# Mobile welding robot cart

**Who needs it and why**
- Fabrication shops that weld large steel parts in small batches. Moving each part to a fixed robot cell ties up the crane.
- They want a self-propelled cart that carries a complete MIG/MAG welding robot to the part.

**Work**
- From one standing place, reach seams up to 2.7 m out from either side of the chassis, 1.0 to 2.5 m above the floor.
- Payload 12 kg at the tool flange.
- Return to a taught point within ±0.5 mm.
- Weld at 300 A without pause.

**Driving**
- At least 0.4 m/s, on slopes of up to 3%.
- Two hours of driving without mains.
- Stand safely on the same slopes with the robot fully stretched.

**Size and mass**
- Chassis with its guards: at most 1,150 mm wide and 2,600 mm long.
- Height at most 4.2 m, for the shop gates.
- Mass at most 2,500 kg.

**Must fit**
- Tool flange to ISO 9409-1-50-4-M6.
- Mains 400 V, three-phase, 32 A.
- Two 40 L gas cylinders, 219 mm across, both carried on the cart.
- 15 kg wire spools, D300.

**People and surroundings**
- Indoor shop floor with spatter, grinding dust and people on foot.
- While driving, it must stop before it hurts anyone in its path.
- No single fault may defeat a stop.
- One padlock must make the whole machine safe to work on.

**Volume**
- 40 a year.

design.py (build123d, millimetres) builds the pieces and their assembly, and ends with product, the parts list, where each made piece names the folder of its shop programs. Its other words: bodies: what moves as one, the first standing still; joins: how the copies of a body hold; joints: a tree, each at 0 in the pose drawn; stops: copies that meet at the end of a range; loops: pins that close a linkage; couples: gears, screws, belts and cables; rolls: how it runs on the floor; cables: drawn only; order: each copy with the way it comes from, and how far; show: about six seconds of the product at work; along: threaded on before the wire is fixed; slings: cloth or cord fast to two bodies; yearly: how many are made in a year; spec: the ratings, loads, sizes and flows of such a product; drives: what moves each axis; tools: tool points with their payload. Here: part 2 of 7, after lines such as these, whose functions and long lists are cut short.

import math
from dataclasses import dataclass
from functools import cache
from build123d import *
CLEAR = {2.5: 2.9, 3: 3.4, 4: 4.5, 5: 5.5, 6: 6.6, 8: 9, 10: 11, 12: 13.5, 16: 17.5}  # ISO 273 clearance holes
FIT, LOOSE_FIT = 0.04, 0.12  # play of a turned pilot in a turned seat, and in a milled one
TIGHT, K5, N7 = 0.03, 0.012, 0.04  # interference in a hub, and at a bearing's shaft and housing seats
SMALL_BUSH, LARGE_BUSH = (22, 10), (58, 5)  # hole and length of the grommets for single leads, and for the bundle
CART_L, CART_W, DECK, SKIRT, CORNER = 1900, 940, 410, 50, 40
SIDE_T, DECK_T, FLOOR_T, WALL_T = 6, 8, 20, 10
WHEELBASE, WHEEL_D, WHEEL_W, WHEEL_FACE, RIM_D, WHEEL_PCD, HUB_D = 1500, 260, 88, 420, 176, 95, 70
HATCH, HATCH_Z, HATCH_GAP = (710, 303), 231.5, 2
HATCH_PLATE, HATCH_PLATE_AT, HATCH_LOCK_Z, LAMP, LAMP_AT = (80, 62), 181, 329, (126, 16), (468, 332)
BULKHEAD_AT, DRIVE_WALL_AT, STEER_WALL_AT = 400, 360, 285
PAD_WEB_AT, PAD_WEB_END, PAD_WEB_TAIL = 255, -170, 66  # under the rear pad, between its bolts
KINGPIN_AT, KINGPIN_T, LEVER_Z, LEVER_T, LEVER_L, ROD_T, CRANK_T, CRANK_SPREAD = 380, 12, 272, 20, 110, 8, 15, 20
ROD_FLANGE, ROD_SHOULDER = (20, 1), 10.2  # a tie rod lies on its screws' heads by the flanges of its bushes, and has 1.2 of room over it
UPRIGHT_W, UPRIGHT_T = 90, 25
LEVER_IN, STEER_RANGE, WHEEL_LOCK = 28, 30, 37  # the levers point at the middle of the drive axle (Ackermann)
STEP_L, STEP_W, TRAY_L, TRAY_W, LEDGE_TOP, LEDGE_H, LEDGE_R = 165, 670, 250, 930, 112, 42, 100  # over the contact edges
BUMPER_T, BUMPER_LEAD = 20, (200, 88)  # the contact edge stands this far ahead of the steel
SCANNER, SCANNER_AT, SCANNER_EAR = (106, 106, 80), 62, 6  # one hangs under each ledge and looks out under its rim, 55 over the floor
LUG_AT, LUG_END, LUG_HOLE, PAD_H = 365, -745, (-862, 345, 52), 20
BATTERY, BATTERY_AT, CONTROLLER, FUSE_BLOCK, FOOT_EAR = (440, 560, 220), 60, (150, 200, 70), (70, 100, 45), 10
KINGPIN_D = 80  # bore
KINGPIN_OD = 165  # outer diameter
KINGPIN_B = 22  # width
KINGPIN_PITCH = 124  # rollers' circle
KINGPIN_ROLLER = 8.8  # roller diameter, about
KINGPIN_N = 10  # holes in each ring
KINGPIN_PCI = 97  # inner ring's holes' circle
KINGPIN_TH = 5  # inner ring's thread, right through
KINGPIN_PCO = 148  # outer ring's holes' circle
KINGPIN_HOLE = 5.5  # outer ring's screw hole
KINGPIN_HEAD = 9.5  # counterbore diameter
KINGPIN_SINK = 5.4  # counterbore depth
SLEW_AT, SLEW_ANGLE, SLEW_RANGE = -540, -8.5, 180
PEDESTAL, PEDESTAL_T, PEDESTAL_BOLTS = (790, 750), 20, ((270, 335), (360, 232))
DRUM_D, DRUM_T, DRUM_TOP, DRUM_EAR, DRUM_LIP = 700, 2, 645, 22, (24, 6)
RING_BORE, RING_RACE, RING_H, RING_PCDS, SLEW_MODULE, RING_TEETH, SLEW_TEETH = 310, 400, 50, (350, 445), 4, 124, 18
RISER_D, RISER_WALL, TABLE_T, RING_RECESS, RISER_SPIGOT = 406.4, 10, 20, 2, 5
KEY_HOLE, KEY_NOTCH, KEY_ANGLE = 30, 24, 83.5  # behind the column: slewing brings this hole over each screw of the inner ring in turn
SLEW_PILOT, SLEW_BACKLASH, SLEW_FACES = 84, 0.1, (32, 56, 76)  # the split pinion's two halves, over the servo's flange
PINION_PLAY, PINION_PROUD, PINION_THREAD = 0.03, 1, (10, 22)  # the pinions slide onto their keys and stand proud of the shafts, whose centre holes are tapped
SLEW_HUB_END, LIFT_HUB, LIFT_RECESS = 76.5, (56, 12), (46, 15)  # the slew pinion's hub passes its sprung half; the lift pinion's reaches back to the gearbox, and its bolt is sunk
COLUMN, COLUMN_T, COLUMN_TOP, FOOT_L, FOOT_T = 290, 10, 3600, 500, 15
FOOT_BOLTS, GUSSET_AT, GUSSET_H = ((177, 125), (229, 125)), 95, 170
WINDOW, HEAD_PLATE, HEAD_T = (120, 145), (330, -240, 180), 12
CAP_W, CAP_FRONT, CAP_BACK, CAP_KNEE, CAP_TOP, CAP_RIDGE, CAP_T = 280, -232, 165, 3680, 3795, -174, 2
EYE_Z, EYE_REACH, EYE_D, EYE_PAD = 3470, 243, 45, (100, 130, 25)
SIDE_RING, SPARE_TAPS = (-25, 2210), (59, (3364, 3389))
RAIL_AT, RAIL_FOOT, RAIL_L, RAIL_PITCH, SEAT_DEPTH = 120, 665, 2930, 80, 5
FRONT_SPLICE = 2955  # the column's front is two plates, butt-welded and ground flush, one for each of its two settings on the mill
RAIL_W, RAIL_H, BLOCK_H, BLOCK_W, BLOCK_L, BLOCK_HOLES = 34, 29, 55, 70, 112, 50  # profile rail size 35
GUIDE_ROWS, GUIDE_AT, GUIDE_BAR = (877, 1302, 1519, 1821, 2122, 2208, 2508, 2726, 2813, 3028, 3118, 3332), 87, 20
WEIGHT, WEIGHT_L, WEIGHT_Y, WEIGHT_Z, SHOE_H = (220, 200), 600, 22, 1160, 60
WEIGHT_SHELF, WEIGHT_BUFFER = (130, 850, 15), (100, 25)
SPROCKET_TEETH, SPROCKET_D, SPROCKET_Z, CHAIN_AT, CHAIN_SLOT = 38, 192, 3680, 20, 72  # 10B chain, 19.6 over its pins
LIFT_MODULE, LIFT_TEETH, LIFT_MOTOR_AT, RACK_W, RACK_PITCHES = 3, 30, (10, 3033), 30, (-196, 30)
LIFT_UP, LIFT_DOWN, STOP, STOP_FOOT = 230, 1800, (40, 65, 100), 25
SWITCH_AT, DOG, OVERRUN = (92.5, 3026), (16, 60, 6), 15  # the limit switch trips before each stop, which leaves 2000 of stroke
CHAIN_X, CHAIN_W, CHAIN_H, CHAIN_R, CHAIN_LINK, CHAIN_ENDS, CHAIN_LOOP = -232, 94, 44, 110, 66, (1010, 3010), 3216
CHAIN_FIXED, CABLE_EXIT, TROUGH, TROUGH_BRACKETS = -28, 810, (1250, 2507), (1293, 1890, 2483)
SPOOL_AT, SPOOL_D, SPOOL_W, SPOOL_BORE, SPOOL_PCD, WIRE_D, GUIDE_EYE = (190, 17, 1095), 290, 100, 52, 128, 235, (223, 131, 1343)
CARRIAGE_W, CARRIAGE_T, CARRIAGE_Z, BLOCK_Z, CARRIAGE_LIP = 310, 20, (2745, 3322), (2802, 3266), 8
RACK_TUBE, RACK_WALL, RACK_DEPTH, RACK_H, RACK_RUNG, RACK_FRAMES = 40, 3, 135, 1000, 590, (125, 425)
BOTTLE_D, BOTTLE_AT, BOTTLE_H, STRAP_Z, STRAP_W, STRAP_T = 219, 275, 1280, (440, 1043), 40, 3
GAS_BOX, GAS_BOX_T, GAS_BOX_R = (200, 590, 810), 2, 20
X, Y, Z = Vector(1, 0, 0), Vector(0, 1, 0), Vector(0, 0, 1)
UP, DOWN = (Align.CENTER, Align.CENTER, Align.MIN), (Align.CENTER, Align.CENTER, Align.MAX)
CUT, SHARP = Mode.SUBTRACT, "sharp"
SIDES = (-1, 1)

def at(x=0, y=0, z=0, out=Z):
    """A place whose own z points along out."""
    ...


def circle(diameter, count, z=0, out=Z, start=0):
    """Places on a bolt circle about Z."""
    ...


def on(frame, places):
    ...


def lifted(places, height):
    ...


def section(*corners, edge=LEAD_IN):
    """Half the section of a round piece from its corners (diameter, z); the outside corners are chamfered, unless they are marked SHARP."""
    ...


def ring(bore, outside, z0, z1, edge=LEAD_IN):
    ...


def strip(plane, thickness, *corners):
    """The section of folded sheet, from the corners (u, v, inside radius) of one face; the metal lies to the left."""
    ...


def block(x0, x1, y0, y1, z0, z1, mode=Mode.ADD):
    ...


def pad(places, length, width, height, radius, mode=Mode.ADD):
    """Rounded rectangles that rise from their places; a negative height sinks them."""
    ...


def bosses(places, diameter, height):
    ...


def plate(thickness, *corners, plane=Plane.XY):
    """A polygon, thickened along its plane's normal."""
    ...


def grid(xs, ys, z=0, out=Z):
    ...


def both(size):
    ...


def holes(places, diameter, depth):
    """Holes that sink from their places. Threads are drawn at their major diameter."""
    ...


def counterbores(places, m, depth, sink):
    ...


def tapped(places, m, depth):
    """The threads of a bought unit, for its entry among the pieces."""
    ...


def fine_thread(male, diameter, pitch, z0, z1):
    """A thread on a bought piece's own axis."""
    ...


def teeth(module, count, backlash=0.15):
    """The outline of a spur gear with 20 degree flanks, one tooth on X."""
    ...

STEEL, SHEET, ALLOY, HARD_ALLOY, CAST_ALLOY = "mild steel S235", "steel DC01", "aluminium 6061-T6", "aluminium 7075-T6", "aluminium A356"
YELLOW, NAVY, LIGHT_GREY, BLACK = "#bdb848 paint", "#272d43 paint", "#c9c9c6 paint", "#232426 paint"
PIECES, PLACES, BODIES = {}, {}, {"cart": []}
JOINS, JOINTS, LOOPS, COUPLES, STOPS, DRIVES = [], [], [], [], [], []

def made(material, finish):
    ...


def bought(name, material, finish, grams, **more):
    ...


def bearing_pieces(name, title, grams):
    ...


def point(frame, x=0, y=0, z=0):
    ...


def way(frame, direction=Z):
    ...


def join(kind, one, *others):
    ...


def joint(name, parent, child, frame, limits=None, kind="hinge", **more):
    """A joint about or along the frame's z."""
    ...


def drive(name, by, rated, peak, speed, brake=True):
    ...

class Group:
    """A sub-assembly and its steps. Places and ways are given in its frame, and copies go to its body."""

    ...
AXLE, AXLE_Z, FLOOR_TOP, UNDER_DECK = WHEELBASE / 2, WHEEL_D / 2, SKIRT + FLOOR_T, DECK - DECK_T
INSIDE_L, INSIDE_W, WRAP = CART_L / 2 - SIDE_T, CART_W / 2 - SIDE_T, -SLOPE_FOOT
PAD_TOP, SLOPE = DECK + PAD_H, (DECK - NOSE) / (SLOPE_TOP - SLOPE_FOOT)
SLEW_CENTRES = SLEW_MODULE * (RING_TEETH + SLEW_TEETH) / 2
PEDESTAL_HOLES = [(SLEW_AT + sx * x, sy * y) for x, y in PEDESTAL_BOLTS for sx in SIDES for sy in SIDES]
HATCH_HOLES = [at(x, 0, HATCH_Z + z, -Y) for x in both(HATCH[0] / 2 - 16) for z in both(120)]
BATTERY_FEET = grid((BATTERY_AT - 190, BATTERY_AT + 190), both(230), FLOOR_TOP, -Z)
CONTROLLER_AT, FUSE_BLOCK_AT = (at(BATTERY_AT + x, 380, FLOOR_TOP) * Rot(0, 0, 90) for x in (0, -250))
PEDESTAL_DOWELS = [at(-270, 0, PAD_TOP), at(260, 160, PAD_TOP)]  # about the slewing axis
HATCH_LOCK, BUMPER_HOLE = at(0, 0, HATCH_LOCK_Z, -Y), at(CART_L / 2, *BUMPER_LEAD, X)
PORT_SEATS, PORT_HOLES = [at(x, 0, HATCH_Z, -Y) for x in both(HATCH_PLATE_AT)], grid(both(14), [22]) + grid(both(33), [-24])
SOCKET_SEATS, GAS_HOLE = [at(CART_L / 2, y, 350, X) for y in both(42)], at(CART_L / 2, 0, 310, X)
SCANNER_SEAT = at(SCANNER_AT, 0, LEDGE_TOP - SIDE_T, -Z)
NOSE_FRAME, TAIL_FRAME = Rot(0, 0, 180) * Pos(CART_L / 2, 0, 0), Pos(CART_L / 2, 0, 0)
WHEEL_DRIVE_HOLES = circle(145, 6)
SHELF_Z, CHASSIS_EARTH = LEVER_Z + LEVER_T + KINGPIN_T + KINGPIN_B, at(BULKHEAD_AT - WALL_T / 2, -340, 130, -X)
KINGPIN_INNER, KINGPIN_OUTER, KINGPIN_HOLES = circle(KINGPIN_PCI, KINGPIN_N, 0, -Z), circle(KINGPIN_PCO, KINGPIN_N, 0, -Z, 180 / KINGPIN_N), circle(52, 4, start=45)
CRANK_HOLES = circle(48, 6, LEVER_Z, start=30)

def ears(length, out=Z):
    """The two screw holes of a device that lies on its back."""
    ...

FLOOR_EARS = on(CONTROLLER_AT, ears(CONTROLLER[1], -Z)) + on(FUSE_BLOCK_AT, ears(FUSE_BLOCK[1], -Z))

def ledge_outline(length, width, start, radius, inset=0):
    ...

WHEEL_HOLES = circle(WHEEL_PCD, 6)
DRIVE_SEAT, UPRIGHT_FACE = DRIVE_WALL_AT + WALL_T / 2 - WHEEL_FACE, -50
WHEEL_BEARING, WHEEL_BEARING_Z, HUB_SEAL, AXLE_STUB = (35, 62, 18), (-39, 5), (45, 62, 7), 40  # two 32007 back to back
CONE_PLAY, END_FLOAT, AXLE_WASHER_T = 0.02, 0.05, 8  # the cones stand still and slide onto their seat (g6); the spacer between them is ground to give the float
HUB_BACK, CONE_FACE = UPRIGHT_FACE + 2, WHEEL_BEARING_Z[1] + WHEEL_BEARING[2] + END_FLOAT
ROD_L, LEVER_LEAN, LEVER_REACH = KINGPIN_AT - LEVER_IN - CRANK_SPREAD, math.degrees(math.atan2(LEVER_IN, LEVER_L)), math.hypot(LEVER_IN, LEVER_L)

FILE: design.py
def lever(head, tip, length, thickness):
    with BuildPart() as arm:
        with BuildSketch():
            Circle(head)
            Polygon((0, 24), (-length, tip), (-length, -tip), (0, -24), align=None)
            with Locations((-length, 0)):
                RectangleRounded(32, 2 * tip + 2, 12)
        extrude(amount=thickness)
    return arm.part


def make_steering_lever():  # the near knuckle takes it turned over
    with BuildPart() as arm:
        add(lever(66, 15, LEVER_REACH, LEVER_T))
        holes([*lifted(KINGPIN_HOLES, LEVER_T), at(-LEVER_REACH, 0, LEVER_T)], 10, LEVER_T)
        holes([Rot(0, 0, -LEVER_LEAN) * KINGPIN_OUTER[5]], 11, LEVER_T)  # the way to one of the bearing's screws
    return arm.part


def make_kingpin():
    flange, pilot = KINGPIN_PITCH - 10, KINGPIN_D - FIT
    with BuildPart() as pin:
        revolve(section((0, 0), (flange, 0), (flange, KINGPIN_T), (pilot, KINGPIN_T), (pilot, KINGPIN_T + 6), (0, KINGPIN_T + 6)), Axis.Z)
        counterbores(KINGPIN_INNER, 5, KINGPIN_T, KINGPIN_T - 6)
        holes(lifted(KINGPIN_HOLES, KINGPIN_T + 6), CLEAR[10], KINGPIN_T + 6)
    return pin.part


def make_steering_crank():
    with BuildPart() as crank:
        add(lever(36, CRANK_SPREAD + 15, LEVER_L, CRANK_T))
        holes(lifted(CRANK_HOLES, CRANK_T - LEVER_Z), CLEAR[8], CRANK_T)
        holes(grid([-LEVER_L], both(CRANK_SPREAD), CRANK_T), 10, CRANK_T)
    return crank.part


def make_tie_rod():
    with BuildPart() as rod:
        with BuildSketch():
            SlotCenterToCenter(ROD_L, 30, rotation=90)
        extrude(amount=ROD_T)
        holes(grid([0], both(ROD_L / 2), ROD_T), 14, ROD_T)
    return rod.part


def make_rod_bush():  # ISO 3547, flanged
    flange, thickness = ROD_FLANGE
    with BuildPart() as bush:
        revolve(section((12, -thickness), (flange, -thickness), (flange, 0), (14 + TIGHT, 0), (14 + TIGHT, ROD_T), (12, ROD_T), edge=0.3), Axis.Z)
    return bush.part


def make_shoulder_screw():  # ISO 7379, 12 x 10, M10
    with BuildPart() as screw:
        revolve(section((0, -16), (10, -16), (10, 0), (11.96, 0), (11.96, ROD_SHOULDER), (18, ROD_SHOULDER), (18, ROD_SHOULDER + 9), (0, ROD_SHOULDER + 9), edge=0.3), Axis.Z)
        with BuildSketch(Plane.XY.offset(ROD_SHOULDER + 9)):
            RegularPolygon(3, 6, major_radius=False)
        extrude(amount=-5, mode=CUT)
    return screw.part


def make_kingpin_outer_ring():
    p, h, c = KINGPIN_PITCH / 2, KINGPIN_ROLLER * 0.707, KINGPIN_B / 2
    with BuildPart() as ring:
        with BuildSketch(Plane.XZ):
            with BuildLine():  # the V is the rollers' track
                Polyline((p + 0.25, 0), (KINGPIN_OD / 2, 0), (KINGPIN_OD / 2, KINGPIN_B), (p + 0.25, KINGPIN_B), (p + 0.25, c + h), (p + 0.25 + h, c), (p + 0.25, c - h), close=True)
            make_face()
        revolve(axis=Axis.Z)
        chamfer(ring.edges().filter_by(GeomType.CIRCLE).group_by(SortBy.RADIUS)[-1], KINGPIN_B * 0.05)
        with Locations((0, 0, KINGPIN_B)):
            with PolarLocations(KINGPIN_PCO / 2, KINGPIN_N):
                CounterBoreHole(KINGPIN_HOLE / 2, KINGPIN_HEAD / 2, KINGPIN_SINK)
    return ring.part


def make_kingpin_inner_ring():
    p, h, c = KINGPIN_PITCH / 2, KINGPIN_ROLLER * 0.707, KINGPIN_B / 2
    with BuildPart() as ring:
        with BuildSketch(Plane.XZ):
            with BuildLine():  # the row of crossed rollers is drawn as one ridge on this ring
                Polyline((KINGPIN_D / 2, 0), (p - 0.25, 0), (p - 0.25, c - h), (p, c - h), (p + h, c), (p, c + h), (p - 0.25, c + h), (p - 0.25, KINGPIN_B), (KINGPIN_D / 2, KINGPIN_B), close=True)
            make_face()
        revolve(axis=Axis.Z)
        chamfer(ring.edges().filter_by(GeomType.CIRCLE).group_by(SortBy.RADIUS)[0], KINGPIN_B * 0.05)
        with PolarLocations(KINGPIN_PCI / 2, KINGPIN_N):
            Cylinder(KINGPIN_TH / 2, 2 * KINGPIN_B, mode=Mode.SUBTRACT)  # tapped through
    return ring.part


def make_steering_servo_case():
    top = LEVER_Z - 17
    with BuildPart() as case:
        revolve(section((0, SKIRT - 10), (150, SKIRT - 10), (150, SKIRT), (110, SKIRT), (110, top), (40.1, top), (40.1, top - 40), (0, top - 40), edge=1), Axis.Z)
        holes(circle(132, 6, SKIRT), CLEAR[8], 10)
    return case.part


def make_steering_servo_flange():
    with BuildPart() as flange:
        revolve(section((0, LEVER_Z - 56.9), (40, LEVER_Z - 56.9), (40, LEVER_Z - 16.9), (66, LEVER_Z - 16.9), (66, LEVER_Z), (0, LEVER_Z)), Axis.Z)
        holes(CRANK_HOLES, 8, 14)
    return flange.part


def make_battery():
    length, width, height = BATTERY
    with BuildPart() as battery:
        pad([at(BATTERY_AT, 0, FLOOR_TOP)], length, width, height, 12)
        holes(BATTERY_FEET, 8, 18)
        bosses([at(BATTERY_AT + x, width / 2, FLOOR_TOP + height - 50, Y) for x in both(60)], 28, 22)
        bosses([at(BATTERY_AT + 130, width / 2, FLOOR_TOP + height - 50, Y)], 16, 12)  # plug for the isolator's lead
    return battery.part


def device(width, length, height, ribs=0, hole=4.5, ear=3):
    """A cased electrical unit on its back, with two ears, a terminal strip and cooling ribs."""
    with BuildPart() as unit:
        pad([at()], width, length, height, 3)
        pad([at()], min(width, 40), length + 32, ear, 3)
        holes(lifted(ears(length), ear), hole, ear)
        block(3 - width / 2, width / 2 - 3, 2 - length / 2, 16 - length / 2, height, height + 10)
        for k in range(ribs):
            block(-width / 2, width / 2, length / 2 - 12 - 10 * k, length / 2 - 16 - 10 * k, height - 6, height, CUT)
    return unit.part


def make_traction_controller():
    return device(*CONTROLLER, 12, 8, FOOT_EAR)


def make_fuse_block():
    return device(*FUSE_BLOCK, 0, 8, FOOT_EAR)


def panel_socket(flange, outside, bore, length):
    with BuildPart() as socket:
        revolve(section((0, -20), (32, -20), (32, 0), (flange, 0), (flange, 5), (outside, 5), (outside, length), (bore, length), (bore, 8), (0, 8)), Axis.Z)
    return socket.part


def make_mains_inlet():
    return panel_socket(72, 63, 56, 60)


def make_work_socket():
    return panel_socket(46, 38, 13, 24)


def make_socket_nut():
    with BuildPart() as nut:
        with BuildSketch():
            RegularPolygon(19, 6, major_radius=False)
            Circle(16, mode=CUT)
        extrude(amount=7)
    return nut.part


# ---------------------------------------------------------------- cylinder rack

BOTTLE_X = CART_L / 2 + SIDE_T + BOTTLE_D / 2
POST_X = (CART_L / 2 + RACK_TUBE / 2, CART_L / 2 + RACK_DEPTH - RACK_TUBE / 2)
STRAP_EAR = (RACK_FRAMES[1] - RACK_FRAMES[0]) / 2
STRAP_FACE = CART_L / 2 + RACK_DEPTH + 3 - BOTTLE_X  # the ears stand off the rivet nuts, so that the wing screws draw the strap tight
REGULATOR_Z = BOTTLE_H + 110


def rack_tube(length):
    with BuildPart() as tube:
        with BuildSketch():
            RectangleRounded(RACK_TUBE, RACK_TUBE, RACK_WALL + 1)
            RectangleRounded(RACK_TUBE - 2 * RACK_WALL, RACK_TUBE - 2 * RACK_WALL, 1, mode=CUT)
        extrude(amount=length)
    return tube.part


def make_rack_post():
    with BuildPart() as post:
        add(rack_tube(RACK_H))
        split(bisect_by=Plane((0, 0, RACK_H - RACK_TUBE / 2), z_dir=(1, 0, -1)))
        holes([at(RACK_TUBE / 2, 0, z - LEDGE_TOP, X) for z in STRAP_Z], 9, RACK_WALL)
    return post.part


def make_rack_head():
    with BuildPart() as head:
        add(rack_tube(RACK_DEPTH))
        split(bisect_by=Plane((0, 0, RACK_DEPTH - RACK_TUBE / 2), z_dir=(1, 0, -1)))
        split(bisect_by=Plane((0, 0, RACK_TUBE / 2), z_dir=(1, 0, 1)))
    return head.part


def make_rack_rung():
    return rack_tube(RACK_DEPTH - 2 * RACK_TUBE)


def make_back_rail():
    with BuildPart() as rail:
        Box(SIDE_T, 2 * STRAP_EAR - RACK_TUBE, RACK_TUBE)
    return rail.part


def make_strap():
    face, lean, radius = STRAP_FACE, math.radians(20), BOTTLE_D / 2
    apex = radius / math.sin(lean)
    knee = (apex - face) * math.tan(lean)
    with BuildPart() as strap:
        extrude(strip(Plane.XY, STRAP_T, (face, STRAP_EAR + 16), (face, knee, 4), (apex, 0, radius), (face, -knee, 4), (face, -STRAP_EAR - 16)), STRAP_W / 2, both=True)
        holes([at(face + STRAP_T, y, 0, X) for y in both(STRAP_EAR)], CLEAR[6], STRAP_T)
    return strap.part


def make_rivet_nut():  # drawn without the collar that it folds behind the wall
    with BuildPart() as nut:
        revolve(section((6, -14), (9, -14), (9, 0), (13, 0), (13, 1.5), (7.2, 1.5), (7.2, -7.5), (6, -7.5), edge=0.3), Axis.Z)
    return nut.part


def make_wing_screw():  # DIN 316 M6x20
    with BuildPart() as screw:
        revolve(section((0, -20), (6, -20), (6, 0), (13, 0), (10, 8), (0, 8), edge=0.4), Axis.Z)
        plate(3, (-4, 2), (4, 2), (16, 10, 3), (12, 18, 3), (0, 7), (-12, 18, 3), (-16, 10, 3), plane=Plane.YZ.offset(-1.5))
    return screw.part


def hose_box_outline(radius):
    return ledge_outline(GAS_BOX[0], 2 * RACK_FRAMES[0] - RACK_TUBE, 0, radius)


def make_hose_box():
    _, low, high = GAS_BOX
    with BuildPart() as box:
        extrude(strip(Plane.XY.offset(low), GAS_BOX_T, *hose_box_outline(GAS_BOX_R - GAS_BOX_T)), high - low - GAS_BOX_T)
    return box.part


def make_hose_box_lid():
    with BuildPart() as lid:
        plate(GAS_BOX_T, *hose_box_outline(GAS_BOX_R), plane=Plane.XY.offset(GAS_BOX[2] - GAS_BOX_T))
        holes([at(40, 0, GAS_BOX[2])], SMALL_BUSH[0], GAS_BOX_T)  # for the gas hose
    return lid.part


def make_gas_cylinder():
    r, wall = BOTTLE_D / 2, 6
    with BuildPart() as bottle:
        with BuildSketch(Plane.XZ):
            with BuildLine():
                Polyline((12, BOTTLE_H + 50), (40, BOTTLE_H + 50), (40, BOTTLE_H))
                ThreePointArc((40, BOTTLE_H), (88, BOTTLE_H - 42), (r, BOTTLE_H - 120))
                Polyline((r, BOTTLE_H - 120), (r, 8), (r - 8, 0), (0, 0), (0, 14), (r - wall, 14), (r - wall, BOTTLE_H - 120))
                ThreePointArc((r - wall, BOTTLE_H - 120), (80, BOTTLE_H - 45), (12, BOTTLE_H))
                Line((12, BOTTLE_H), (12, BOTTLE_H + 50))
            make_face()
        revolve(axis=Axis.Z)
    return bottle.part


def make_neck_ring():
    with BuildPart() as collar:
        revolve(section((80, BOTTLE_H + 1), (128, BOTTLE_H - 12), (128, BOTTLE_H - 6), (96, BOTTLE_H + 14), (90, BOTTLE_H + 56), (80, BOTTLE_H + 56), edge=1), Axis.Z)
    return collar.part


def make_cylinder_valve():
    with BuildPart() as valve:
        revolve(section((0, BOTTLE_H + 25), (24, BOTTLE_H + 25), (24, BOTTLE_H + 50), (40, BOTTLE_H + 50), (40, REGULATOR_Z + 18), (26, REGULATOR_Z + 24), (22, REGULATOR_Z + 42), (10, REGULATOR_Z + 42), (10, REGULATOR_Z + 52), (0, REGULATOR_Z + 52), edge=1), Axis.Z)
        bosses([at(0, 0, REGULATOR_Z - 14, -Y)], 22, 40)
    return valve.part


def make_handwheel():
    with BuildPart() as wheel:
        revolve(section((10, REGULATOR_Z + 43), (24, REGULATOR_Z + 43), (70, REGULATOR_Z + 47), (70, REGULATOR_Z + 57), (0, REGULATOR_Z + 60), (0, REGULATOR_Z + 52), (10, REGULATOR_Z + 52), edge=2), Axis.Z)
        holes(circle(74, 8, REGULATOR_Z + 62), 14, 20)
    return wheel.part


REGULATOR = at(0, -105, REGULATOR_Z - 14) * Rot(0, -20, 0)
GAUGES = [REGULATOR * Rot(lean, 0, 0) * at(0, 0, 74, X) for lean in (-12, 48)]


def make_regulator():
    with BuildPart() as regulator:
        bosses([at(0, -26, REGULATOR_Z - 14, -Y)], 32, 24)
        bosses([at(0, -45, REGULATOR_Z - 14, -Y)], 18, 50)
        holes([at(0, -26, REGULATOR_Z - 14, Y)], 22, 14)
        bosses([REGULATOR * at(-20, 0, 0, X)], 58, 45)
        bosses([REGULATOR * at(25, 0, 0, X)], 36, 26)
        bosses([REGULATOR * at(51, 0, 0, X)], 14, 16)
        bosses([REGULATOR * at(0, 0, 0, -Z)], 16, 70)
        bosses([REGULATOR * at(0, 0, -32, -Z)], 26, 30)  # outlet valve
        bosses([REGULATOR * at(0, 0, -47, -Y)], 28, 50)  # its coil
        bosses([REGULATOR * Rot(lean, 0, 0) for lean in (-12, 48)], 14, 41)
    return regulator.part


def make_gauge():
    with BuildPart() as gauge:
        revolve(section((0, -15), (66, -15), (66, 9), (69, 9), (69, 15), (62, 15), (62, 12), (0, 12), edge=1), Axis.Z)
    return gauge.part


WHEEL, WHEEL_DRIVE = "solid polyurethane wheel 260 x 88, 1500 kg", "wheel drive for 1500 kg: braked servo 48 V 750 W, encoder, planetary gearbox 50 to 1"
STEERING, KINGPIN = "steering servo 48 V 400 W, brake, absolute encoder, planetary gearbox 120 to 1", "bolted crossed roller bearing 80 x 165 x 22, static 50.9 kN"
BOTTLE, REDUCING_VALVE, HATCH_KEY = "gas bottle 40 L, 15 MPa, with valve", "pressure regulator with two gauges, 0 to 25 L/min, and outlet valve 24 V 5 W, closed without power", "quarter-turn cam lock M22 with key and friction detent"
PIECES |= {name: made(STEEL, YELLOW) for name in (
    "Floor", "Side plate", "Front plate", "Rear plate", "Bulkhead", "Drive wall", "Pad web", "Steering wall", "Kingpin shelf", "Deck", "Lifting plate", "Pad rib", "Front pad", "Rear pad", "Hatch stop", "Hatch", "Port cover",
    "Step", "Step rim", "Tray", "Tray rim", "Rack post", "Rack head", "Rack rung", "Back rail", "Strap", "Hose box", "Hose box lid")}
PIECES |= {name: made("structural steel S355", BLACK) for name in ("Stub axle", "Upright", "Steering lever")}
PIECES |= bearing_pieces("Wheel bearing", "taper roller bearing 32007, 35 x 62 x 18, 54 kN at rest", 230) | {
    "Cone spacer": made("steel C45", "bright steel"), "Axle washer": made("steel C45", "bright steel"), "Hub seal": bought("shaft seal {} x {} x {}, NBR".format(*HUB_SEAL), "rubber NBR", "black rubber", 12),
    "Wheel hub": made("steel C45", "zinc steel"), "Kingpin": made("steel C45", "zinc steel"), "Steering crank": made(STEEL, "zinc steel"), "Tie rod": made(STEEL, "zinc steel"),
    "Marker lamp": bought("LED marker lamp 126 x 16, 24 V 1 W, self-adhesive gasket", "PC", "#c9c462 plastic", 30),
    "Tyre": bought(WHEEL, "rubber PU", "#4a4b4e rubber", 3000), "Rim": bought(WHEEL, "steel", "#8d949c paint", 4500), "Hub cap": bought("end cap 62, rubber over steel", "rubber NBR", "#8d949c rubber", 40),
    "Wheel drive case": bought(WHEEL_DRIVE, "steel", BLACK, 11000), "Wheel drive hub": bought(WHEEL_DRIVE, "alloy steel", "#8d949c paint", 3500, threads=tapped(WHEEL_HOLES, 10, 18)),
    "Rod bush": bought("flanged dry bearing bush 12 x 14 x 9, flange 20, PTFE-lined", "sintered bronze", "bronze", 4),
    "Rivet nut": bought("blind rivet nut M6, flat head, sheet 0.5-3, steel", "steel", "zinc steel", 4, threads=[fine_thread(False, 6, 1, -7.5, -14)]),
    "Shoulder screw": bought("shoulder screw ISO 7379 12 x 10, M10", "alloy steel", "blackened steel", 33, threads=[fine_thread(True, 10, 1.5, -16, 0)]),
    "Kingpin inner ring": bought(KINGPIN, "bearing steel", "ground steel", 1121, threads=tapped(KINGPIN_INNER, 5, KINGPIN_B)), "Kingpin outer ring": bought(KINGPIN, "bearing steel", "ground steel", 1479),
    "Steering servo case": bought(STEERING, "steel", BLACK, 7500), "Steering servo flange": bought(STEERING, "alloy steel", "bright steel", 800, threads=tapped(CRANK_HOLES, 8, 14)),
    "Battery": bought("LiFePO4 battery 48 V 150 Ah with protection board, thermistor, isolator, 150 A fuse and two-pole contactor, coil 48 V 3 W behind its own 2 A fuse", "steel", BLACK, 73300, threads=tapped(BATTERY_FEET, 8, 18)),
    "Fuse block": bought("battery fuse block 58 V with return bar, fuses 30 A and 15 A", "PBT-GF30", "black plastic", 260, threads=tapped(ears(FUSE_BLOCK[1], -Z), 8, FOOT_EAR)),
    "Hatch lock": bought(HATCH_KEY, "zinc", "#3a3a3a paint", 45, threads=[fine_thread(True, 22, 1.5, -16, 0)]), "Hatch lock tongue": bought(HATCH_KEY, "steel", "zinc steel", 45),
    "Step bumper": bought(f"safety contact edge {BUMPER_T} x {LEDGE_H}, two channels, 24 V, formed to {STEP_L} x {STEP_W}", "rubber EPDM", "#bdb848 rubber", 560),
    "Tray bumper": bought(f"safety contact edge {BUMPER_T} x {LEDGE_H}, two channels, 24 V, formed to {TRAY_L} x {TRAY_W}", "rubber EPDM", "#bdb848 rubber", 840),
    "Laser scanner": bought("safety laser scanner 24 V 4 W, 275 degrees, 3 m protective field, 70 ms, switched fields, two channels", "aluminium", BLACK, 670),
    "Traction controller": bought("three-axis servo controller 48 V, 60 A peak a channel, safe torque off, safe speed outputs", "aluminium", "aluminium", 2400, threads=tapped(ears(CONTROLLER[1], -Z), 8, FOOT_EAR)),
    "Mains inlet": bought("mains inlet 400 V 32 A, five poles, M32", "PA6", "red plastic", 420, threads=[fine_thread(True, 32, 1.5, -20, -2)]),
    "Work socket": bought("welding socket 13 mm, 500 A, M32", "brass", "black plastic", 190, threads=[fine_thread(True, 32, 1.5, -20, -2)]),
    "Socket nut": bought("lock nut M32 x 1.5", "brass", "nickel", 25, threads=[fine_thread(False, 32, 1.5, 0, 7)]),
    "Wing screw": bought("wing screw DIN 316 M6x20", "steel", YELLOW, 16, threads=[fine_thread(True, 6, 1, -20, 0)]),
    "Gas cylinder": bought(BOTTLE, "alloy steel", "#9b9a98 paint", 59000), "Neck ring": bought(BOTTLE, "cast iron", "#3b4044 paint", 900), "Handwheel": bought(BOTTLE, "aluminium", "#c0442c paint", 80),
    "Cylinder valve": bought(BOTTLE, "brass", "brass", 650, threads=[{"male": True, "d": 22, "pitch": 1.814, "from": [0, -40, REGULATOR_Z - 14], "to": [0, -24, REGULATOR_Z - 14]}]),  # DIN 477 No. 6
    "Regulator": bought(REDUCING_VALVE, "brass", "#c98a2c paint", 1400, threads=[{"male": False, "d": 22, "pitch": 1.814, "from": [0, -26, REGULATOR_Z - 14], "to": [0, -40, REGULATOR_Z - 14]}]),
    "Gauge": bought(REDUCING_VALVE, "brass", "#d3a066 paint", 150),
}

def weld_chassis():
    chassis = Group("chassis", Location(), "cart")
    floor = chassis.put("Floor")
    bulkheads = [chassis.weld("Bulkhead", Pos(x, 0, 0), floor) for x in both(BULKHEAD_AT)]
    chassis.earth(bulkheads[1], CHASSIS_EARTH)
    walls = [chassis.weld("Drive wall", Pos(0, y, 0), floor, bulkheads[0]) for y in both(DRIVE_WALL_AT)]
    webs = [chassis.weld("Pad web", Pos(0, y, 0), floor, bulkheads[0]) for y in both(PAD_WEB_AT)]
    steering = [chassis.weld("Steering wall", Pos(0, y, 0), floor) for y in both(STEER_WALL_AT)]
    front = chassis.weld("Front plate", Rot(0, 0, 180), floor, *walls, come=-X)
    rear = chassis.weld("Rear plate", Location(), floor, *steering, come=X)
    shelves = [chassis.weld("Kingpin shelf", Pos(AXLE, side * KINGPIN_AT, SHELF_Z) * Rot(0, 0, 90 - 90 * side), wall) for side, wall in zip(SIDES, steering)]
    deck = chassis.weld("Deck", Location(), front, rear, *bulkheads, *walls, *webs, *steering)  # from below, while the sides are open
    sides = []
    for side, hand, shelf in zip(SIDES, ("near", "far"), shelves):
        flank = Group(f"{hand} side", Location(), "cart")
        sides.append(flank.put("Side plate", Pos(0, side * (INSIDE_W + SIDE_T / 2), 0)))
        for end in SIDES:
            flank.weld("Hatch stop", Pos(end * (HATCH[0] / 2 - 16), side * (INSIDE_W - SIDE_T / 2), HATCH_Z) * Rot(0, 0, 90 - 90 * end) * Pos(0, -SIDE_T / 2, 0), sides[-1], come=Y * -side)
        chassis.take(flank, Y * side)
        join("weld", sides[-1], floor, front, rear, deck, shelf, *bulkheads)
    lugs = [chassis.weld("Lifting plate", Pos(0, y, 0), deck) for y in both(LUG_AT)]
    pads = chassis.weld("Front pad", Location(), *lugs, chassis.weld("Pad rib", Location(), deck, *lugs)), chassis.weld("Rear pad", Location(), deck)
    rims = chassis.weld("Step rim", NOSE_FRAME, front, come=-X), chassis.weld("Tray rim", TAIL_FRAME, rear, come=X)
    chassis.weld("Step", NOSE_FRAME, front, rims[0])
    tray = chassis.weld("Tray", TAIL_FRAME, rear, rims[1])
    backs = []
    for y in (-RACK_FRAMES[1], -RACK_FRAMES[0], *RACK_FRAMES):
        posts = [chassis.weld("Rack post", Pos(x, y, LEDGE_TOP) * Rot(0, 0, turn), tray) for x, turn in zip(POST_X, (180, 0))]
        for z in (LEDGE_TOP + RACK_TUBE / 2, RACK_RUNG):
            chassis.weld("Rack rung", at(POST_X[0] + RACK_TUBE / 2, y, z, X), *posts, come=Y, travel=60)
        chassis.weld("Rack head", Plane((CART_L / 2, y, LEDGE_TOP + RACK_H - RACK_TUBE / 2), Z, X).location, *posts)
        join("weld", posts[0], rear)
        join("crimp", posts[1], *chassis.several("Rivet nut", [at(CART_L / 2 + RACK_DEPTH, y, z, X) for z in STRAP_Z], X, 20))
        backs.append(posts[0])
    for y, posts in zip(both(BOTTLE_AT), (backs[:2], backs[2:])):
        for z in (RACK_RUNG, LEDGE_TOP + RACK_H - 1.5 * RACK_TUBE):
            chassis.weld("Back rail", Pos(CART_L / 2 + SIDE_T / 2, y, z), *posts, come=-X)
    hood = chassis.weld("Hose box lid", TAIL_FRAME, chassis.weld("Hose box", TAIL_FRAME, *backs[1:3], come=X), come=X)
    for shelf, place in zip(pads, PEDESTAL_DOWELS):
        chassis.dowels(shelf, 12, 30, [Pos(SLEW_AT, 0, -15) * place])
    chassis.bush(front, Rot(0, 0, 180) * BUMPER_HOLE, *SMALL_BUSH)
    chassis.bush(rear, BUMPER_HOLE, *SMALL_BUSH)
    for piece, ledge, rim, side in zip(("Step bumper", "Tray bumper"), (NOSE_FRAME, TAIL_FRAME), rims, SIDES):
        join("glue", rim, chassis.put(piece, ledge, X * side))
        chassis.put("Laser scanner", ledge * SCANNER_SEAT, -Z, 100)
        chassis.screws("Button screw", 5, 12, on(ledge * SCANNER_SEAT, lifted(ears(SCANNER[1]), SCANNER_EAR)))
    chassis.bush(rear, GAS_HOLE, *SMALL_BUSH)
    chassis.bush(deck, at(SLEW_AT + 20, 0, DECK), 130, DECK_T)
    chassis.bush(hood, TAIL_FRAME * at(40, 0, GAS_BOX[2]), *SMALL_BUSH)
    return chassis, sides


def fit_wheel(cart, name, parent):
    joint(name, parent, name, cart.frame)
    cart.unit({"Rim": name, "Tyre": name})
    cart.screws("Hex bolt", 10, 25, lifted(WHEEL_HOLES, 10), name)


def build_cart():
    cart, sides = weld_chassis()
    for side, hand in zip(SIDES, ("near", "far")):
        cart.frame, wheel = at(-AXLE, side * WHEEL_FACE, AXLE_Z, Y * side), f"{hand} drive wheel"
        drive(wheel, cart.unit({"Wheel drive case": "cart", "Wheel drive hub": wheel}, travel=400), 90, 220, 220)
        cart.screws("Cap screw", 8, 20, lifted(WHEEL_DRIVE_HOLES, DRIVE_SEAT + 12))
        fit_wheel(cart, wheel, "cart")

        kingpin, seat = Pos(AXLE, side * KINGPIN_AT, LEVER_Z), at(AXLE, side * WHEEL_FACE, AXLE_Z, Y * side)
        knuckle, wheel = Group(f"{hand} knuckle", kingpin, f"{hand} knuckle"), f"{hand} rear wheel"
        joint(f"{hand} kingpin", "cart", knuckle.body, kingpin, both(WHEEL_LOCK))
        lean = Rot(0, 0, side * LEVER_LEAN)
        arm = knuckle.put("Steering lever", lean * Pos(0, 0, LEVER_T / 2) * Rot(90 - 90 * side, 0, 0) * Pos(0, 0, -LEVER_T / 2))
        knuckle.frame = seat
        upright = knuckle.weld("Upright", Pos(0, 0, UPRIGHT_FACE - UPRIGHT_T) * Rot(0, 0, 90 + 90 * side), arm)
        knuckle.weld("Stub axle", Location(), upright)
        pivot = Group(f"{hand} pivot", kingpin * lean * Pos(0, 0, LEVER_T), knuckle.body)
        pivot.step([pivot.copy("Kingpin inner ring", Pos(0, 0, KINGPIN_T)), pivot.copy("Kingpin outer ring", lean.inverse() * Rot(0, 0, 180 / KINGPIN_N) * at(0, 0, KINGPIN_T + KINGPIN_B, -Z), "cart")], Z, 50)
        pivot.put("Kingpin", come=-Z)
        pivot.screws("Cap screw", 5, 25, lifted(KINGPIN_INNER, 6 - KINGPIN_T))
        knuckle.frame = pivot.frame
        knuckle.take(pivot)
        knuckle.screws("Hex bolt", 10, 35, lifted(KINGPIN_HOLES, KINGPIN_T + 6))
        cart.frame = kingpin * Pos(0, 0, LEVER_T + KINGPIN_T)
        cart.take(knuckle, [Z * -150, Y * side * 300])
        cart.screws("Cap screw", 5, 30, lifted(KINGPIN_OUTER, -KINGPIN_SINK))
        hub = Group(f"{hand} hub", seat, wheel)
        shell = hub.put("Wheel hub")
        _, inner_cup = hub.bearing("Wheel bearing", Pos(0, 0, WHEEL_BEARING_Z[0]), knuckle.body, wheel, -Z)
        seal = hub.put("Hub seal", Pos(0, 0, HUB_BACK), -Z)
        hub.put("Cone spacer", body=knuckle.body)
        outboard = Pos(0, 0, WHEEL_BEARING_Z[1])
        _, outer_cup = hub.step([hub.copy("Wheel bearing inner ring", outboard * Pos(0, 0, END_FLOAT), knuckle.body), hub.copy("Wheel bearing outer ring", outboard)], Z, 300)
        join("press", shell, inner_cup, seal, outer_cup)
        cart.frame = seat
        cart.take(hub)
        cart.put("Axle washer", Pos(0, 0, CONE_FACE), body=knuckle.body)
        cart.screws("Hex bolt", 10, 25, [Pos(0, 0, CONE_FACE + AXLE_WASHER_T)], knuckle.body)
        join("press", shell, cart.put("Hub cap", body=wheel))
        fit_wheel(cart, wheel, knuckle.body)

    cart.frame = Pos(AXLE, 0, 0)
    joint("steering", "cart", "steering crank", cart.frame, both(STEER_RANGE))
    drive("steering", cart.unit({"Steering servo case": "cart", "Steering servo flange": "steering crank"}, come=-Z), 120, 300, 20)
    cart.screws("Cap screw", 8, 25, circle(132, 6, SKIRT - 10, -Z))
    cart.put("Steering crank", Pos(0, 0, LEVER_Z), body="steering crank")
    cart.screws("Cap screw", 8, 25, lifted(CRANK_HOLES, CRANK_T), "steering crank")
    for side, hand in zip(SIDES, ("near", "far")):
        rod, pins = f"{hand} tie rod", [at(-LEVER_L, side * y, LEVER_Z, -Z) for y in (CRANK_SPREAD, CRANK_SPREAD + ROD_L)]
        link = Group(rod, cart.frame * Pos(-LEVER_L, side * (CRANK_SPREAD + ROD_L / 2), LEVER_Z - ROD_SHOULDER + ROD_FLANGE[1] + 0.1), rod)
        join("press", link.put("Tie rod"), *link.several("Rod bush", grid([0], both(ROD_L / 2)), -Z, 20))
        cart.take(link, [X * -400, Y * side * 600])
        for pin, body in zip(pins, ("steering crank", f"{hand} knuckle")):
            cart.put("Shoulder screw", pin, -Z, 40, body)
        joint(rod, "steering crank", rod, cart.frame * pins[0])
        LOOPS.append({"between": [rod, f"{hand} knuckle"], "at": point(cart.frame * pins[1]), "axis": [0, 0, 1]})

    cart.frame = Location()
    cart.put("Traction controller", CONTROLLER_AT, [Z * 20, Y * 400])
    cart.put("Fuse block", FUSE_BLOCK_AT, [Z * 20, Y * 400])
    cart.screws("Sunk screw", 8, 30, lifted(FLOOR_EARS, FLOOR_T))
    cart.put("Battery", come=[Z * 20, Y * -900])
    cart.screws("Sunk screw", 8, 30, lifted(BATTERY_FEET, FLOOR_T))
    for piece, seat in zip(("Mains inlet", "Work socket"), SOCKET_SEATS):
        cart.put(piece, seat, X, 400)
        cart.put("Socket nut", seat * at(0, 0, -SIDE_T, -Z), [X * -200, Z * 200])
    for side, hand, wall in zip(SIDES, ("near", "far"), sides):
        cart.frame = Rot(0, 0, 90 + 90 * side) * Pos(0, -CART_W / 2, 0)
        join("glue", wall, *cart.several("Marker lamp", [at(x, 0, LAMP_AT[1], -Y) for x in both(LAMP_AT[0])], -Y, 30))
        hatch = Group(f"{hand} hatch", cart.frame, "cart")
        hatch.put("Hatch")
        lock = hatch.put("Hatch lock", HATCH_LOCK, -Y, 30)
        hatch.put("Panel nut", HATCH_LOCK * at(0, 0, -SIDE_T, -Z), Y, 30)
        joint(f"{hand} hatch lock", "cart", f"{hand} hatch lock", cart.frame * HATCH_LOCK, (0, 90), holds_by=[lock, hatch.put("Hatch lock tongue", HATCH_LOCK, Y, 50, f"{hand} hatch lock")])
        cart.take(hatch, [Z * -20, Y * -150])
        cart.steps[-1]["turn"] = {"at": point(cart.frame, z=HATCH_Z + HATCH[1] / 2), "axis": way(cart.frame, X), "angle": -12}
        cart.screws("Sunk screw", 6, 12, HATCH_HOLES)
        cart.several("Port cover", PORT_SEATS, -Y, 30)
        cart.screws("Sunk screw", 4, 8, [seat * p for seat in PORT_SEATS for p in lifted(PORT_HOLES, 3)])
    return cart


def fit_cylinders(robot):
    robot.body = "cart"
    for y in both(BOTTLE_AT):
        robot.frame = Pos(BOTTLE_X, y, LEDGE_TOP)
        bottle, *_ = robot.unit(dict.fromkeys(("Gas cylinder", "Neck ring", "Cylinder valve", "Handwheel"), "cart"), come=X)
        join("rests", bottle, "Tray-1")
        robot.step([robot.copy("Regulator", Location()), *(robot.copy("Gauge", place) for place in GAUGES)], -Y, 60)
        robot.frame = Pos(BOTTLE_X, y, 0)
        for z in STRAP_Z:
            robot.put("Strap", Pos(0, 0, z), X)
            robot.several("Wing screw", [at(STRAP_FACE + STRAP_T, ear, z, X) for ear in both(STRAP_EAR)], X, 30)


# ---------------------------------------------------------------- pedestal

PEDESTAL_TOP = PAD_TOP + PEDESTAL_T
RING_SEAT = PEDESTAL_TOP - RING_RECESS
RISER_FOOT, GEAR_BORE = RING_SEAT + RING_H + 10, RING_RACE + 0.1
GEAR_HOLES, FOOT_DOWELS = circle(RING_PCDS[1], 12, RISER_FOOT - RING_H, -Z, 15), [at(k, k, DRUM_TOP) for k in both(105)]
SLEW_MOTOR_HOLES = on(Pos(SLEW_CENTRES, 0, 0), circle(120, 4, PAD_TOP, -Z, 45))
DRUM_HOLES = [Rot(0, 0, 22.5 * k + 11.25) * at(DRUM_D / 2, 0, PEDESTAL_TOP + 10, X) for k in range(16)]
DRUM_EAR_HOLES = [at(x, -DRUM_T, z, -Y) for x in both(DRUM_D / 2 + DRUM_EAR - 8) for z in (465, 545, 625)]
FOOT_HOLES = [at(sx * x, sy * y, DRUM_TOP) for x, y in FOOT_BOLTS for sx in SIDES for sy in SIDES]
PEDESTAL_CLAMPS, RISER_CLAMPS = circle(600, 4, PEDESTAL_TOP, start=45), circle(372, 4, RISER_FOOT + TABLE_T)  # they hold the plates on the mill
KEY_SEAT, DRUM_RIM = Rot(0, 0, KEY_ANGLE) * at(RING_PCDS[0] / 2, 0, DRUM_TOP), DRUM_TOP + 3
PEDESTAL_FRAME = Pos(SLEW_AT, 0, 0)
TURNED = PEDESTAL_FRAME * Rot(0, 0, SLEW_ANGLE)


def pedestal_blank():
    with BuildPart() as base:
        pad([at(z=PAD_TOP)], *PEDESTAL, PEDESTAL_T, 8)
        holes([at(x - SLEW_AT, y, PEDESTAL_TOP) for x, y in PEDESTAL_HOLES], CLEAR[16], PEDESTAL_T)
        holes([at(z=PEDESTAL_TOP)], 200, PEDESTAL_T)
        holes(circle(RING_PCDS[0], 12, PEDESTAL_TOP, start=15), 12, PEDESTAL_T)
        holes(on(Rot(0, 0, SLEW_ANGLE), lifted(GEAR_HOLES, RISER_FOOT - RING_H - PAD_TOP)), 22, PEDESTAL_T)  # the way to the gear ring's screws
        holes([at(SLEW_CENTRES, 0, PEDESTAL_TOP)], SLEW_PILOT - 4, PEDESTAL_T)
        holes(SLEW_MOTOR_HOLES, 8, PEDESTAL_T)
        holes(PEDESTAL_CLAMPS, CLEAR[6], PEDESTAL_T)
    return base.part


def dowel_slot():
    """The rear dowel's slot points at the front dowel, so that the distance between the two needs no close limit."""
    front, rear = (place.position for place in PEDESTAL_DOWELS)
    with BuildSketch(Plane(rear, rear - front, Z)) as slot:
        SlotOverall(18, 12 + FIT)
    return slot.sketch


def make_pedestal_plate():
    """The ring's recess, the servo's bore and the dowels' seats are milled in one setting after welding: they fix the gears' centres."""
    with BuildPart() as base:
        add(pedestal_blank())
        holes(lifted(PEDESTAL_DOWELS[:1], PEDESTAL_T), 12 + FIT, PEDESTAL_T)
        extrude(dowel_slot(), PEDESTAL_T, mode=CUT)
        holes([at(z=PEDESTAL_TOP)], RING_RACE + LOOSE_FIT, RING_RECESS)
        holes([at(SLEW_CENTRES, 0, PEDESTAL_TOP)], SLEW_PILOT + FIT, PEDESTAL_T)
    return base.part


def make_drum_ring():
    with BuildPart() as hoop:
        revolve(ring(DRUM_D - 2 * DRUM_T - 28, DRUM_D - 2 * DRUM_T, PEDESTAL_TOP, PEDESTAL_TOP + 20, edge=0), Axis.Z)
        holes(DRUM_HOLES, 6, 20)
    return hoop.part


def make_drum_half():
    outside, fold, reach = DRUM_D / 2, 3, DRUM_D / 2 + DRUM_EAR + 4
    with BuildPart() as half:
        with BuildSketch(Plane.XY.offset(PEDESTAL_TOP)):
            with BuildLine():
                for radius, face, bend in ((outside, -DRUM_T, fold), (outside - DRUM_T, 0, fold + DRUM_T)):
                    tip = Vector(reach, face)
                    rim = Vector(math.sqrt(radius ** 2 - (16 * radius / outside) ** 2), -16 * radius / outside)
                    lean = Vector(-rim.Y, rim.X).normalized()
                    corner = rim + lean * ((face - rim.Y) / lean.Y)
                    leg = FilletPolyline(tip, corner, rim, radius=bend)
                    mirror(leg, about=Plane.YZ)
                    ThreePointArc(rim, (0, -radius), (-rim.X, rim.Y))
                for side in SIDES:
                    Line((side * reach, 0), (side * reach, -DRUM_T))
            make_face()
        extrude(amount=DRUM_RIM - PEDESTAL_TOP, dir=Z)
        holes(DRUM_HOLES[8:], CLEAR[6], 2 * DRUM_T)
        holes(DRUM_EAR_HOLES, CLEAR[6], DRUM_T)
    return half.part


def make_drum_lip():
    width, thickness = DRUM_LIP
    with BuildPart() as lip:
        revolve(ring(DRUM_D - 2 * width, DRUM_D, DRUM_RIM, DRUM_RIM + thickness, edge=0), Axis.Z, 180)
        holes([Rot(0, 0, angle) * at((DRUM_D - width) / 2, 0, DRUM_RIM + thickness) for angle in (2, 178)], CLEAR[6], thickness)
    return lip.part


def make_slewing_inner_ring():
    top = RING_SEAT + RING_H
    with BuildPart() as inner:
        revolve(section((RING_BORE, RING_SEAT), (RING_RACE, RING_SEAT), (RING_RACE, top - 30), (RING_RACE - 20, top - 20), (RING_RACE, top - 10), (RING_RACE, top), (RING_BORE, top), edge=1), Axis.Z)
        counterbores(circle(RING_PCDS[0], 12, top, start=15), 12, RING_H, 13)
    return inner.part


def make_slewing_gear_ring():
    race = GEAR_BORE
    with BuildPart() as gear:
        extrude(Pos(0, 0, RISER_FOOT - RING_H) * teeth(SLEW_MODULE, RING_TEETH, SLEW_BACKLASH), RING_H)
        revolve(section((0, PEDESTAL_TOP), (race, PEDESTAL_TOP), (race, RISER_FOOT - 40), (race - 20, RISER_FOOT - 30), (race, RISER_FOOT - 20), (race, RISER_FOOT), (0, RISER_FOOT), edge=0), Axis.Z, mode=CUT)
        counterbores(GEAR_HOLES, 12, RING_H, 13)
    return gear.part


def keyed(diameter, key, z0, z1, mode=Mode.ADD):
    """A shaft or bore with its parallel key on X."""
    with Locations((0, 0, z0)):
        Cylinder(diameter / 2, z1 - z0, align=UP, mode=mode)
    block(0, diameter / 2 + 0.35 * key, -key / 2, key / 2, z0, z1, mode)


def servo_case(size, gearbox, length, pilot, shaft, screws):
    """A servo with brake, encoder and planetary gearbox; it lies below its flange on z = 0."""
    with BuildPart() as case:
        pad([at()], size, size, -12, 8)
        bosses([at(out=-Z)], size - 28, gearbox)
        pad([at(z=-gearbox)], size - 30, size - 30, gearbox - length + 30, 10)
        bosses([at(0, 0, 30 - length, -Z)], size - 42, 30)
        bosses([at(0, size / 2 - 16, z, Y) for z in (50 - length, 90 - length)], 24, 18)
        bosses([at()], pilot, 8)
        holes([at(z=8)], shaft + 0.1, 58)
        holes(screws, CLEAR[8], 12)
    return case.part


def servo_shaft(shaft, key, seat, hub_end):
    """It ends inside the pinion's hub, so that the end bolt clamps the hub against its shoulder."""
    stub, end = shaft - 4 - PINION_PLAY, hub_end - PINION_PROUD
    with BuildPart() as output:
        revolve(section((0, -49.9), (shaft, -49.9), (shaft, 8.1), (shaft + 6, 8.1), (shaft + 6, seat), (stub, seat), (stub, end), (0, end)), Axis.Z)
        keyed(stub, key, seat, end - 2)
        holes([at(z=end)], *PINION_THREAD)
    return output.part


def centre_hole(hub_end):
    return tapped([at(z=hub_end - PINION_PROUD)], *PINION_THREAD)


def bolt_pinion(servo, shaft, wheel, hub_end, body):
    """No fitting force passes the gearbox's bearings. Retaining compound fills the play round shaft and key, so that reversing leaves no backlash."""
    join("glue", shaft, wheel)
    servo.put("Axle washer", Pos(0, 0, hub_end), body=body)
    servo.screws("Hex bolt", PINION_THREAD[0], 25, [Pos(0, 0, hub_end + AXLE_WASHER_T)], body)


def make_slew_servo_case():
    return servo_case(110, 110, 250, SLEW_PILOT, 32, circle(120, 4, start=45))


def make_slew_servo_shaft():
    return servo_shaft(32, 8, SLEW_FACES[0], SLEW_HUB_END)


def slew_teeth(side, z):
    """The springs between the pinion's halves turn one against each flank of the ring, so that the mesh has no play."""
    return Pos(0, 0, z) * Rot(0, 0, side * math.degrees(SLEW_BACKLASH / (SLEW_MODULE * SLEW_TEETH / 2))) * teeth(SLEW_MODULE, SLEW_TEETH, SLEW_BACKLASH)


def make_slew_pinion():
    low, middle, _ = SLEW_FACES
    with BuildPart() as gear:
        extrude(slew_teeth(-1, low), middle - low)
        bosses([at(z=middle)], 42, SLEW_HUB_END - middle)
        keyed(28, 8, low, SLEW_HUB_END, CUT)
    return gear.part


def make_slew_pinion_sprung_half():
    _, middle, top = SLEW_FACES
    with BuildPart() as gear:
        extrude(slew_teeth(1, middle), top - middle)
        holes([at(z=top)], 42 + FIT, top - middle)
    return gear.part


def riser_flange_blank():
    with BuildPart() as flange:
        revolve(ring(RISER_D - 50, RING_PCDS[1] + 35, RISER_FOOT - RISER_SPIGOT, RISER_FOOT + TABLE_T, edge=0), Axis.Z)
        holes(GEAR_HOLES, 12, RING_H + TABLE_T)
        holes(RISER_CLAMPS, CLEAR[6], TABLE_T + RISER_SPIGOT)
        holes([KEY_SEAT], KEY_NOTCH, DRUM_TOP - PEDESTAL_TOP)
    return flange.part


def make_riser_flange():
    """Faced after welding, down to a spigot that centres it in the gear ring."""
    with BuildPart() as flange:
        add(riser_flange_blank())
        revolve(ring(GEAR_BORE - LOOSE_FIT, DRUM_D, RISER_FOOT - RISER_SPIGOT, RISER_FOOT, edge=0), Axis.Z, mode=CUT)
    return flange.part


def make_riser():
    with BuildPart() as tube:
        revolve(ring(RISER_D - 2 * RISER_WALL, RISER_D, RISER_FOOT + TABLE_T, DRUM_TOP - TABLE_T, edge=0), Axis.Z)
    return tube.part


def make_turntable():
    with BuildPart() as table:
        revolve(ring(160, DRUM_D - 14, DRUM_TOP - TABLE_T, DRUM_TOP, edge=0), Axis.Z)
        holes(FOOT_HOLES, 16, TABLE_T)
        holes(FOOT_DOWELS, 12, TABLE_T)
        holes([KEY_SEAT], KEY_HOLE, TABLE_T)
    return table.part


# ---------------------------------------------------------------- column

HALF, COLUMN_FOOT, HEAD_TOP = COLUMN / 2, DRUM_TOP + FOOT_T, COLUMN_TOP + HEAD_T
RAIL_HOLES = [at(0, 0, RAIL_FOOT + 25 + RAIL_PITCH * k, -Y) for k in range(RAIL_L // RAIL_PITCH + 1)]
RACK_LINE, RACK_STEP = LIFT_MOTOR_AT[0] + LIFT_MODULE * LIFT_TEETH / 2, math.pi * LIFT_MODULE
RACK_ENDS = [LIFT_MOTOR_AT[1] + k * RACK_STEP for k in RACK_PITCHES]
RACK_HOLES = [at(RACK_LINE + 16, -HALF, 1230 + 250 * k, -Y) for k in range(9)]
RACK_DOWELS = [at(RACK_LINE + 16, -HALF, z, -Y) for z in (1355, 2855)]  # both under the splice, reamed through the rack's own holes
DOG_SEATS = [at(SWITCH_AT[0], -HALF, SWITCH_AT[1] + travel + side * (DOG[1] / 2 - OVERRUN), -Y) for side, travel in zip(SIDES, (-LIFT_DOWN, LIFT_UP))]
DOG_HOLES, COLUMN_EARTH = grid([0], both(18)), at(-20, -105, COLUMN_FOOT)
COLUMN_FACE = -HALF - SEAT_DEPTH
RAIL_SEATS = ((-HALF, RAIL_W / 2 - RAIL_AT), (RAIL_AT - RAIL_W / 2 - 1, HALF))  # the left rail lies against its shoulder, the right one is set parallel to it
RACK_SEAT = (RACK_LINE - 6, RACK_ENDS[0] - 20, RACK_ENDS[1] + 20)  # also for the limit switch's dogs
LOWER_STOP, UPPER_STOP = at(55, COLUMN_FACE, CARRIAGE_Z[0] - LIFT_DOWN - STOP[2] / 2, -Y), at(-62, COLUMN_FACE, 3025 + STOP[2] / 2, -Y)
LOWER_STOP_HOLES, UPPER_STOP_HOLES = grid([0], (-36, -13)), grid([0], both(25))
SIDE_RING_SEAT, BUFFER_SEAT = at(HALF, *SIDE_RING, X), at(0, WEIGHT_Y, sum(WEIGHT_SHELF[1:]))
SPROCKET_Y = WEIGHT_Y - SPROCKET_D / 2
CAP_HOLES = [at(side * (CAP_W / 2 + 14), y, HEAD_TOP) for side in SIDES for y in (CAP_FRONT + 25, CAP_BACK - 25)]
BRIDGE_HOLES = grid(both(78), (-190, -110), HEAD_TOP)
EYE_HOLES = grid(both(32), both(36))
CHAIN_MOVING = CHAIN_FIXED - 2 * CHAIN_R
CHAIN_BRACKETS = [(CHAIN_FIXED + CHAIN_H / 2, CHAIN_ENDS[0] - 30), *((CHAIN_FIXED + CHAIN_H / 2 + 3, z) for z in TROUGH_BRACKETS)]
BRACKET_T, BRACKET_HOLES = 6, [at(-HALF, y, 0, -X) for y in (30, 52)]
SPOOL_SEAT = at(HALF, *SPOOL_AT[1:], X)
GUIDE_HOLES = [at(HALF, GUIDE_EYE[1] - 3, GUIDE_EYE[2] - drop, X) for drop in (70, 105)]


def guide_screws(side):
    return [at(side * HALF, WEIGHT_Y + y, z, X * side) for y in both(GUIDE_AT) for z in GUIDE_ROWS]


def eye_seat(side):
    return Rot(0, 0, 90 - 90 * side) * at(HALF, 0, EYE_Z, X)


def make_column_foot():
    with BuildPart() as foot:
        pad([at(z=DRUM_TOP)], FOOT_L, COLUMN, FOOT_T, 6)
        holes(lifted(FOOT_HOLES, FOOT_T), CLEAR[16], FOOT_T)
        holes([at(z=COLUMN_FOOT)], 160, FOOT_T)
        holes(lifted(FOOT_DOWELS, FOOT_T), 12, FOOT_T)
    return foot.part


def make_column_back():
    with BuildPart() as wall:
        block(-HALF, HALF, HALF - COLUMN_T, HALF, COLUMN_FOOT, COLUMN_TOP)
    return wall.part


def column_front_blank(z0, z1):
    """The plates are welded in without holes; all of these are drilled on the welded column, from one jig as long as the rails."""
    (width, height), thickness = WINDOW, COLUMN_T + SEAT_DEPTH
    seated = [Pos(x, -HALF, 0) * p for x in both(RAIL_AT) for p in RAIL_HOLES] + RACK_DOWELS
    with BuildPart() as wall:
        block(-HALF, HALF, COLUMN_FACE, COLUMN_T - HALF, z0, z1)
        pad([at(0, COLUMN_FACE, COLUMN_TOP, Y)], width, 2 * height, thickness, 8, CUT)
        holes(lifted(seated, SEAT_DEPTH), 8, thickness)
        holes(on(LOWER_STOP, LOWER_STOP_HOLES) + on(UPPER_STOP, UPPER_STOP_HOLES), 10, thickness)
        holes(lifted(RACK_HOLES, SEAT_DEPTH) + [at(SPARE_TAPS[0], COLUMN_FACE, z, -Y) for z in SPARE_TAPS[1]], 6, thickness)
        holes([seat * p for seat in DOG_SEATS for p in lifted(DOG_HOLES, SEAT_DEPTH)], 6, thickness)
    return wall.part


def column_front(z0, z1):
    """The seats of rails, rack and dogs are milled on the welded column, in two settings from the rack's upper dowel hole, and stay bare."""
    left, low, top = RACK_SEAT
    with BuildPart() as wall:
        add(column_front_blank(z0, z1))
        for x0, x1 in RAIL_SEATS:
            block(x0, x1, COLUMN_FACE, -HALF, COLUMN_FOOT, COLUMN_TOP, CUT)
        pad([at((left + HALF) / 2, COLUMN_FACE, (low + top) / 2, Y)], HALF - left, top - low, SEAT_DEPTH, 10, CUT)
    return wall.part


def make_column_front():
    return column_front(COLUMN_FOOT, FRONT_SPLICE)


def make_upper_column_front():
    return column_front(FRONT_SPLICE, COLUMN_TOP)


def column_side(side):
    with BuildPart() as wall:
        block(side * HALF, side * (HALF - COLUMN_T), COLUMN_T - HALF, HALF - COLUMN_T, COLUMN_FOOT, COLUMN_TOP)
        holes(guide_screws(side), CLEAR[8], COLUMN_T)
        holes(on(eye_seat(side), EYE_HOLES), 10, COLUMN_T)
        if side < 0:
            holes([at(-HALF, CHAIN_FIXED, CABLE_EXIT, -X)], LARGE_BUSH[0], COLUMN_T)
            holes([Pos(0, y, z) * p for y, z in CHAIN_BRACKETS for p in BRACKET_HOLES], 6, COLUMN_T)
        else:
            holes(on(SPOOL_SEAT, circle(SPOOL_PCD, 3)) + GUIDE_HOLES, 6, COLUMN_T)
            holes([SIDE_RING_SEAT], 8, COLUMN_T)
    return wall.part


def make_column_left():
    return column_side(-1)


def make_column_right():
    return column_side(1)


def make_gusset():
    with BuildPart() as gusset:
        plate(COLUMN_T, (HALF, COLUMN_FOOT), (FOOT_L / 2 - 4, COLUMN_FOOT), (FOOT_L / 2 - 4, COLUMN_FOOT + 12), (HALF + 12, COLUMN_FOOT + GUSSET_H), (HALF, COLUMN_FOOT + GUSSET_H), plane=Plane.XZ.offset(-COLUMN_T / 2))
    return gusset.part


def make_head_frame():
    width, front, back = HEAD_PLATE
    with BuildPart() as head:
        pad([at(0, (front + back) / 2, COLUMN_TOP)], width, back - front, HEAD_T, 6)
        block(COLUMN_T - HALF, HALF - COLUMN_T, WEIGHT_Y - WEIGHT[1] / 2 - 6, HALF - COLUMN_T, COLUMN_TOP, HEAD_TOP, CUT)
        pad([at(0, SPROCKET_Y, COLUMN_TOP)], CHAIN_SLOT + 4, SPROCKET_D + 40, HEAD_T, 8, CUT)
        holes(CAP_HOLES, 6, HEAD_T)
        holes(BRIDGE_HOLES, 8, HEAD_T)
    return head.part


def make_sprocket_bridge():
    with BuildPart() as bridge:
        pad([at(0, -25, HEAD_TOP)], 190, 370, 10, 8)
        pad([at(0, SPROCKET_Y, HEAD_TOP)], CHAIN_SLOT, SPROCKET_D + 40, 10, 8, CUT)
        holes(lifted(BRIDGE_HOLES, 10), CLEAR[8], 10)
    return bridge.part


def make_sprocket_cheek():
    rise = SPROCKET_Z - HEAD_TOP - 10
    with BuildPart() as cheek:
        plate(10, (-65, -rise), (65, -rise), (28, 30, 20), (-28, 30, 20))
        holes([at(z=10)], 20, 10)
    return cheek.part


def make_sprocket_axle():
    with BuildPart() as axle:
        revolve(section((0, -56), (28, -56), (28, -50), (20 - FIT, -50), (20 - FIT, 50), (0, 50)), Axis.Z)
        holes([at(z=50)], 10, 28)
    return axle.part


def make_sprocket_hub():
    with BuildPart() as hub:
        revolve(section((20, -20), (29, -20), (29, -3), (25, 0), (29, 3), (29, 20), (20, 20)), Axis.Z)
    return hub.part

def make_sprocket():
    with BuildPart() as sprocket:
        revolve(section((29.08, -9), (56, -9), (56, -4.5), (SPROCKET_D - 6, -4.5), (SPROCKET_D + 7, -2.5), (SPROCKET_D + 7, 2.5), (SPROCKET_D - 6, 4.5), (56, 4.5), (56, 9), (29.08, 9), (29.08, 3), (25.08, 0), (29.08, -3), edge=0), Axis.Z)
        holes(circle(SPROCKET_D + 1, SPROCKET_TEETH, 5), 11.4, 10)
    return sprocket.part


def make_cap():
    with BuildPart() as cap:
        extrude(strip(Plane.YZ, CAP_T, (CAP_BACK, HEAD_TOP), (CAP_BACK, CAP_TOP, 3), (CAP_RIDGE, CAP_TOP, 3), (CAP_FRONT, CAP_KNEE, 3), (CAP_FRONT, HEAD_TOP)), CAP_W / 2 - CAP_T, both=True)
    return cap.part
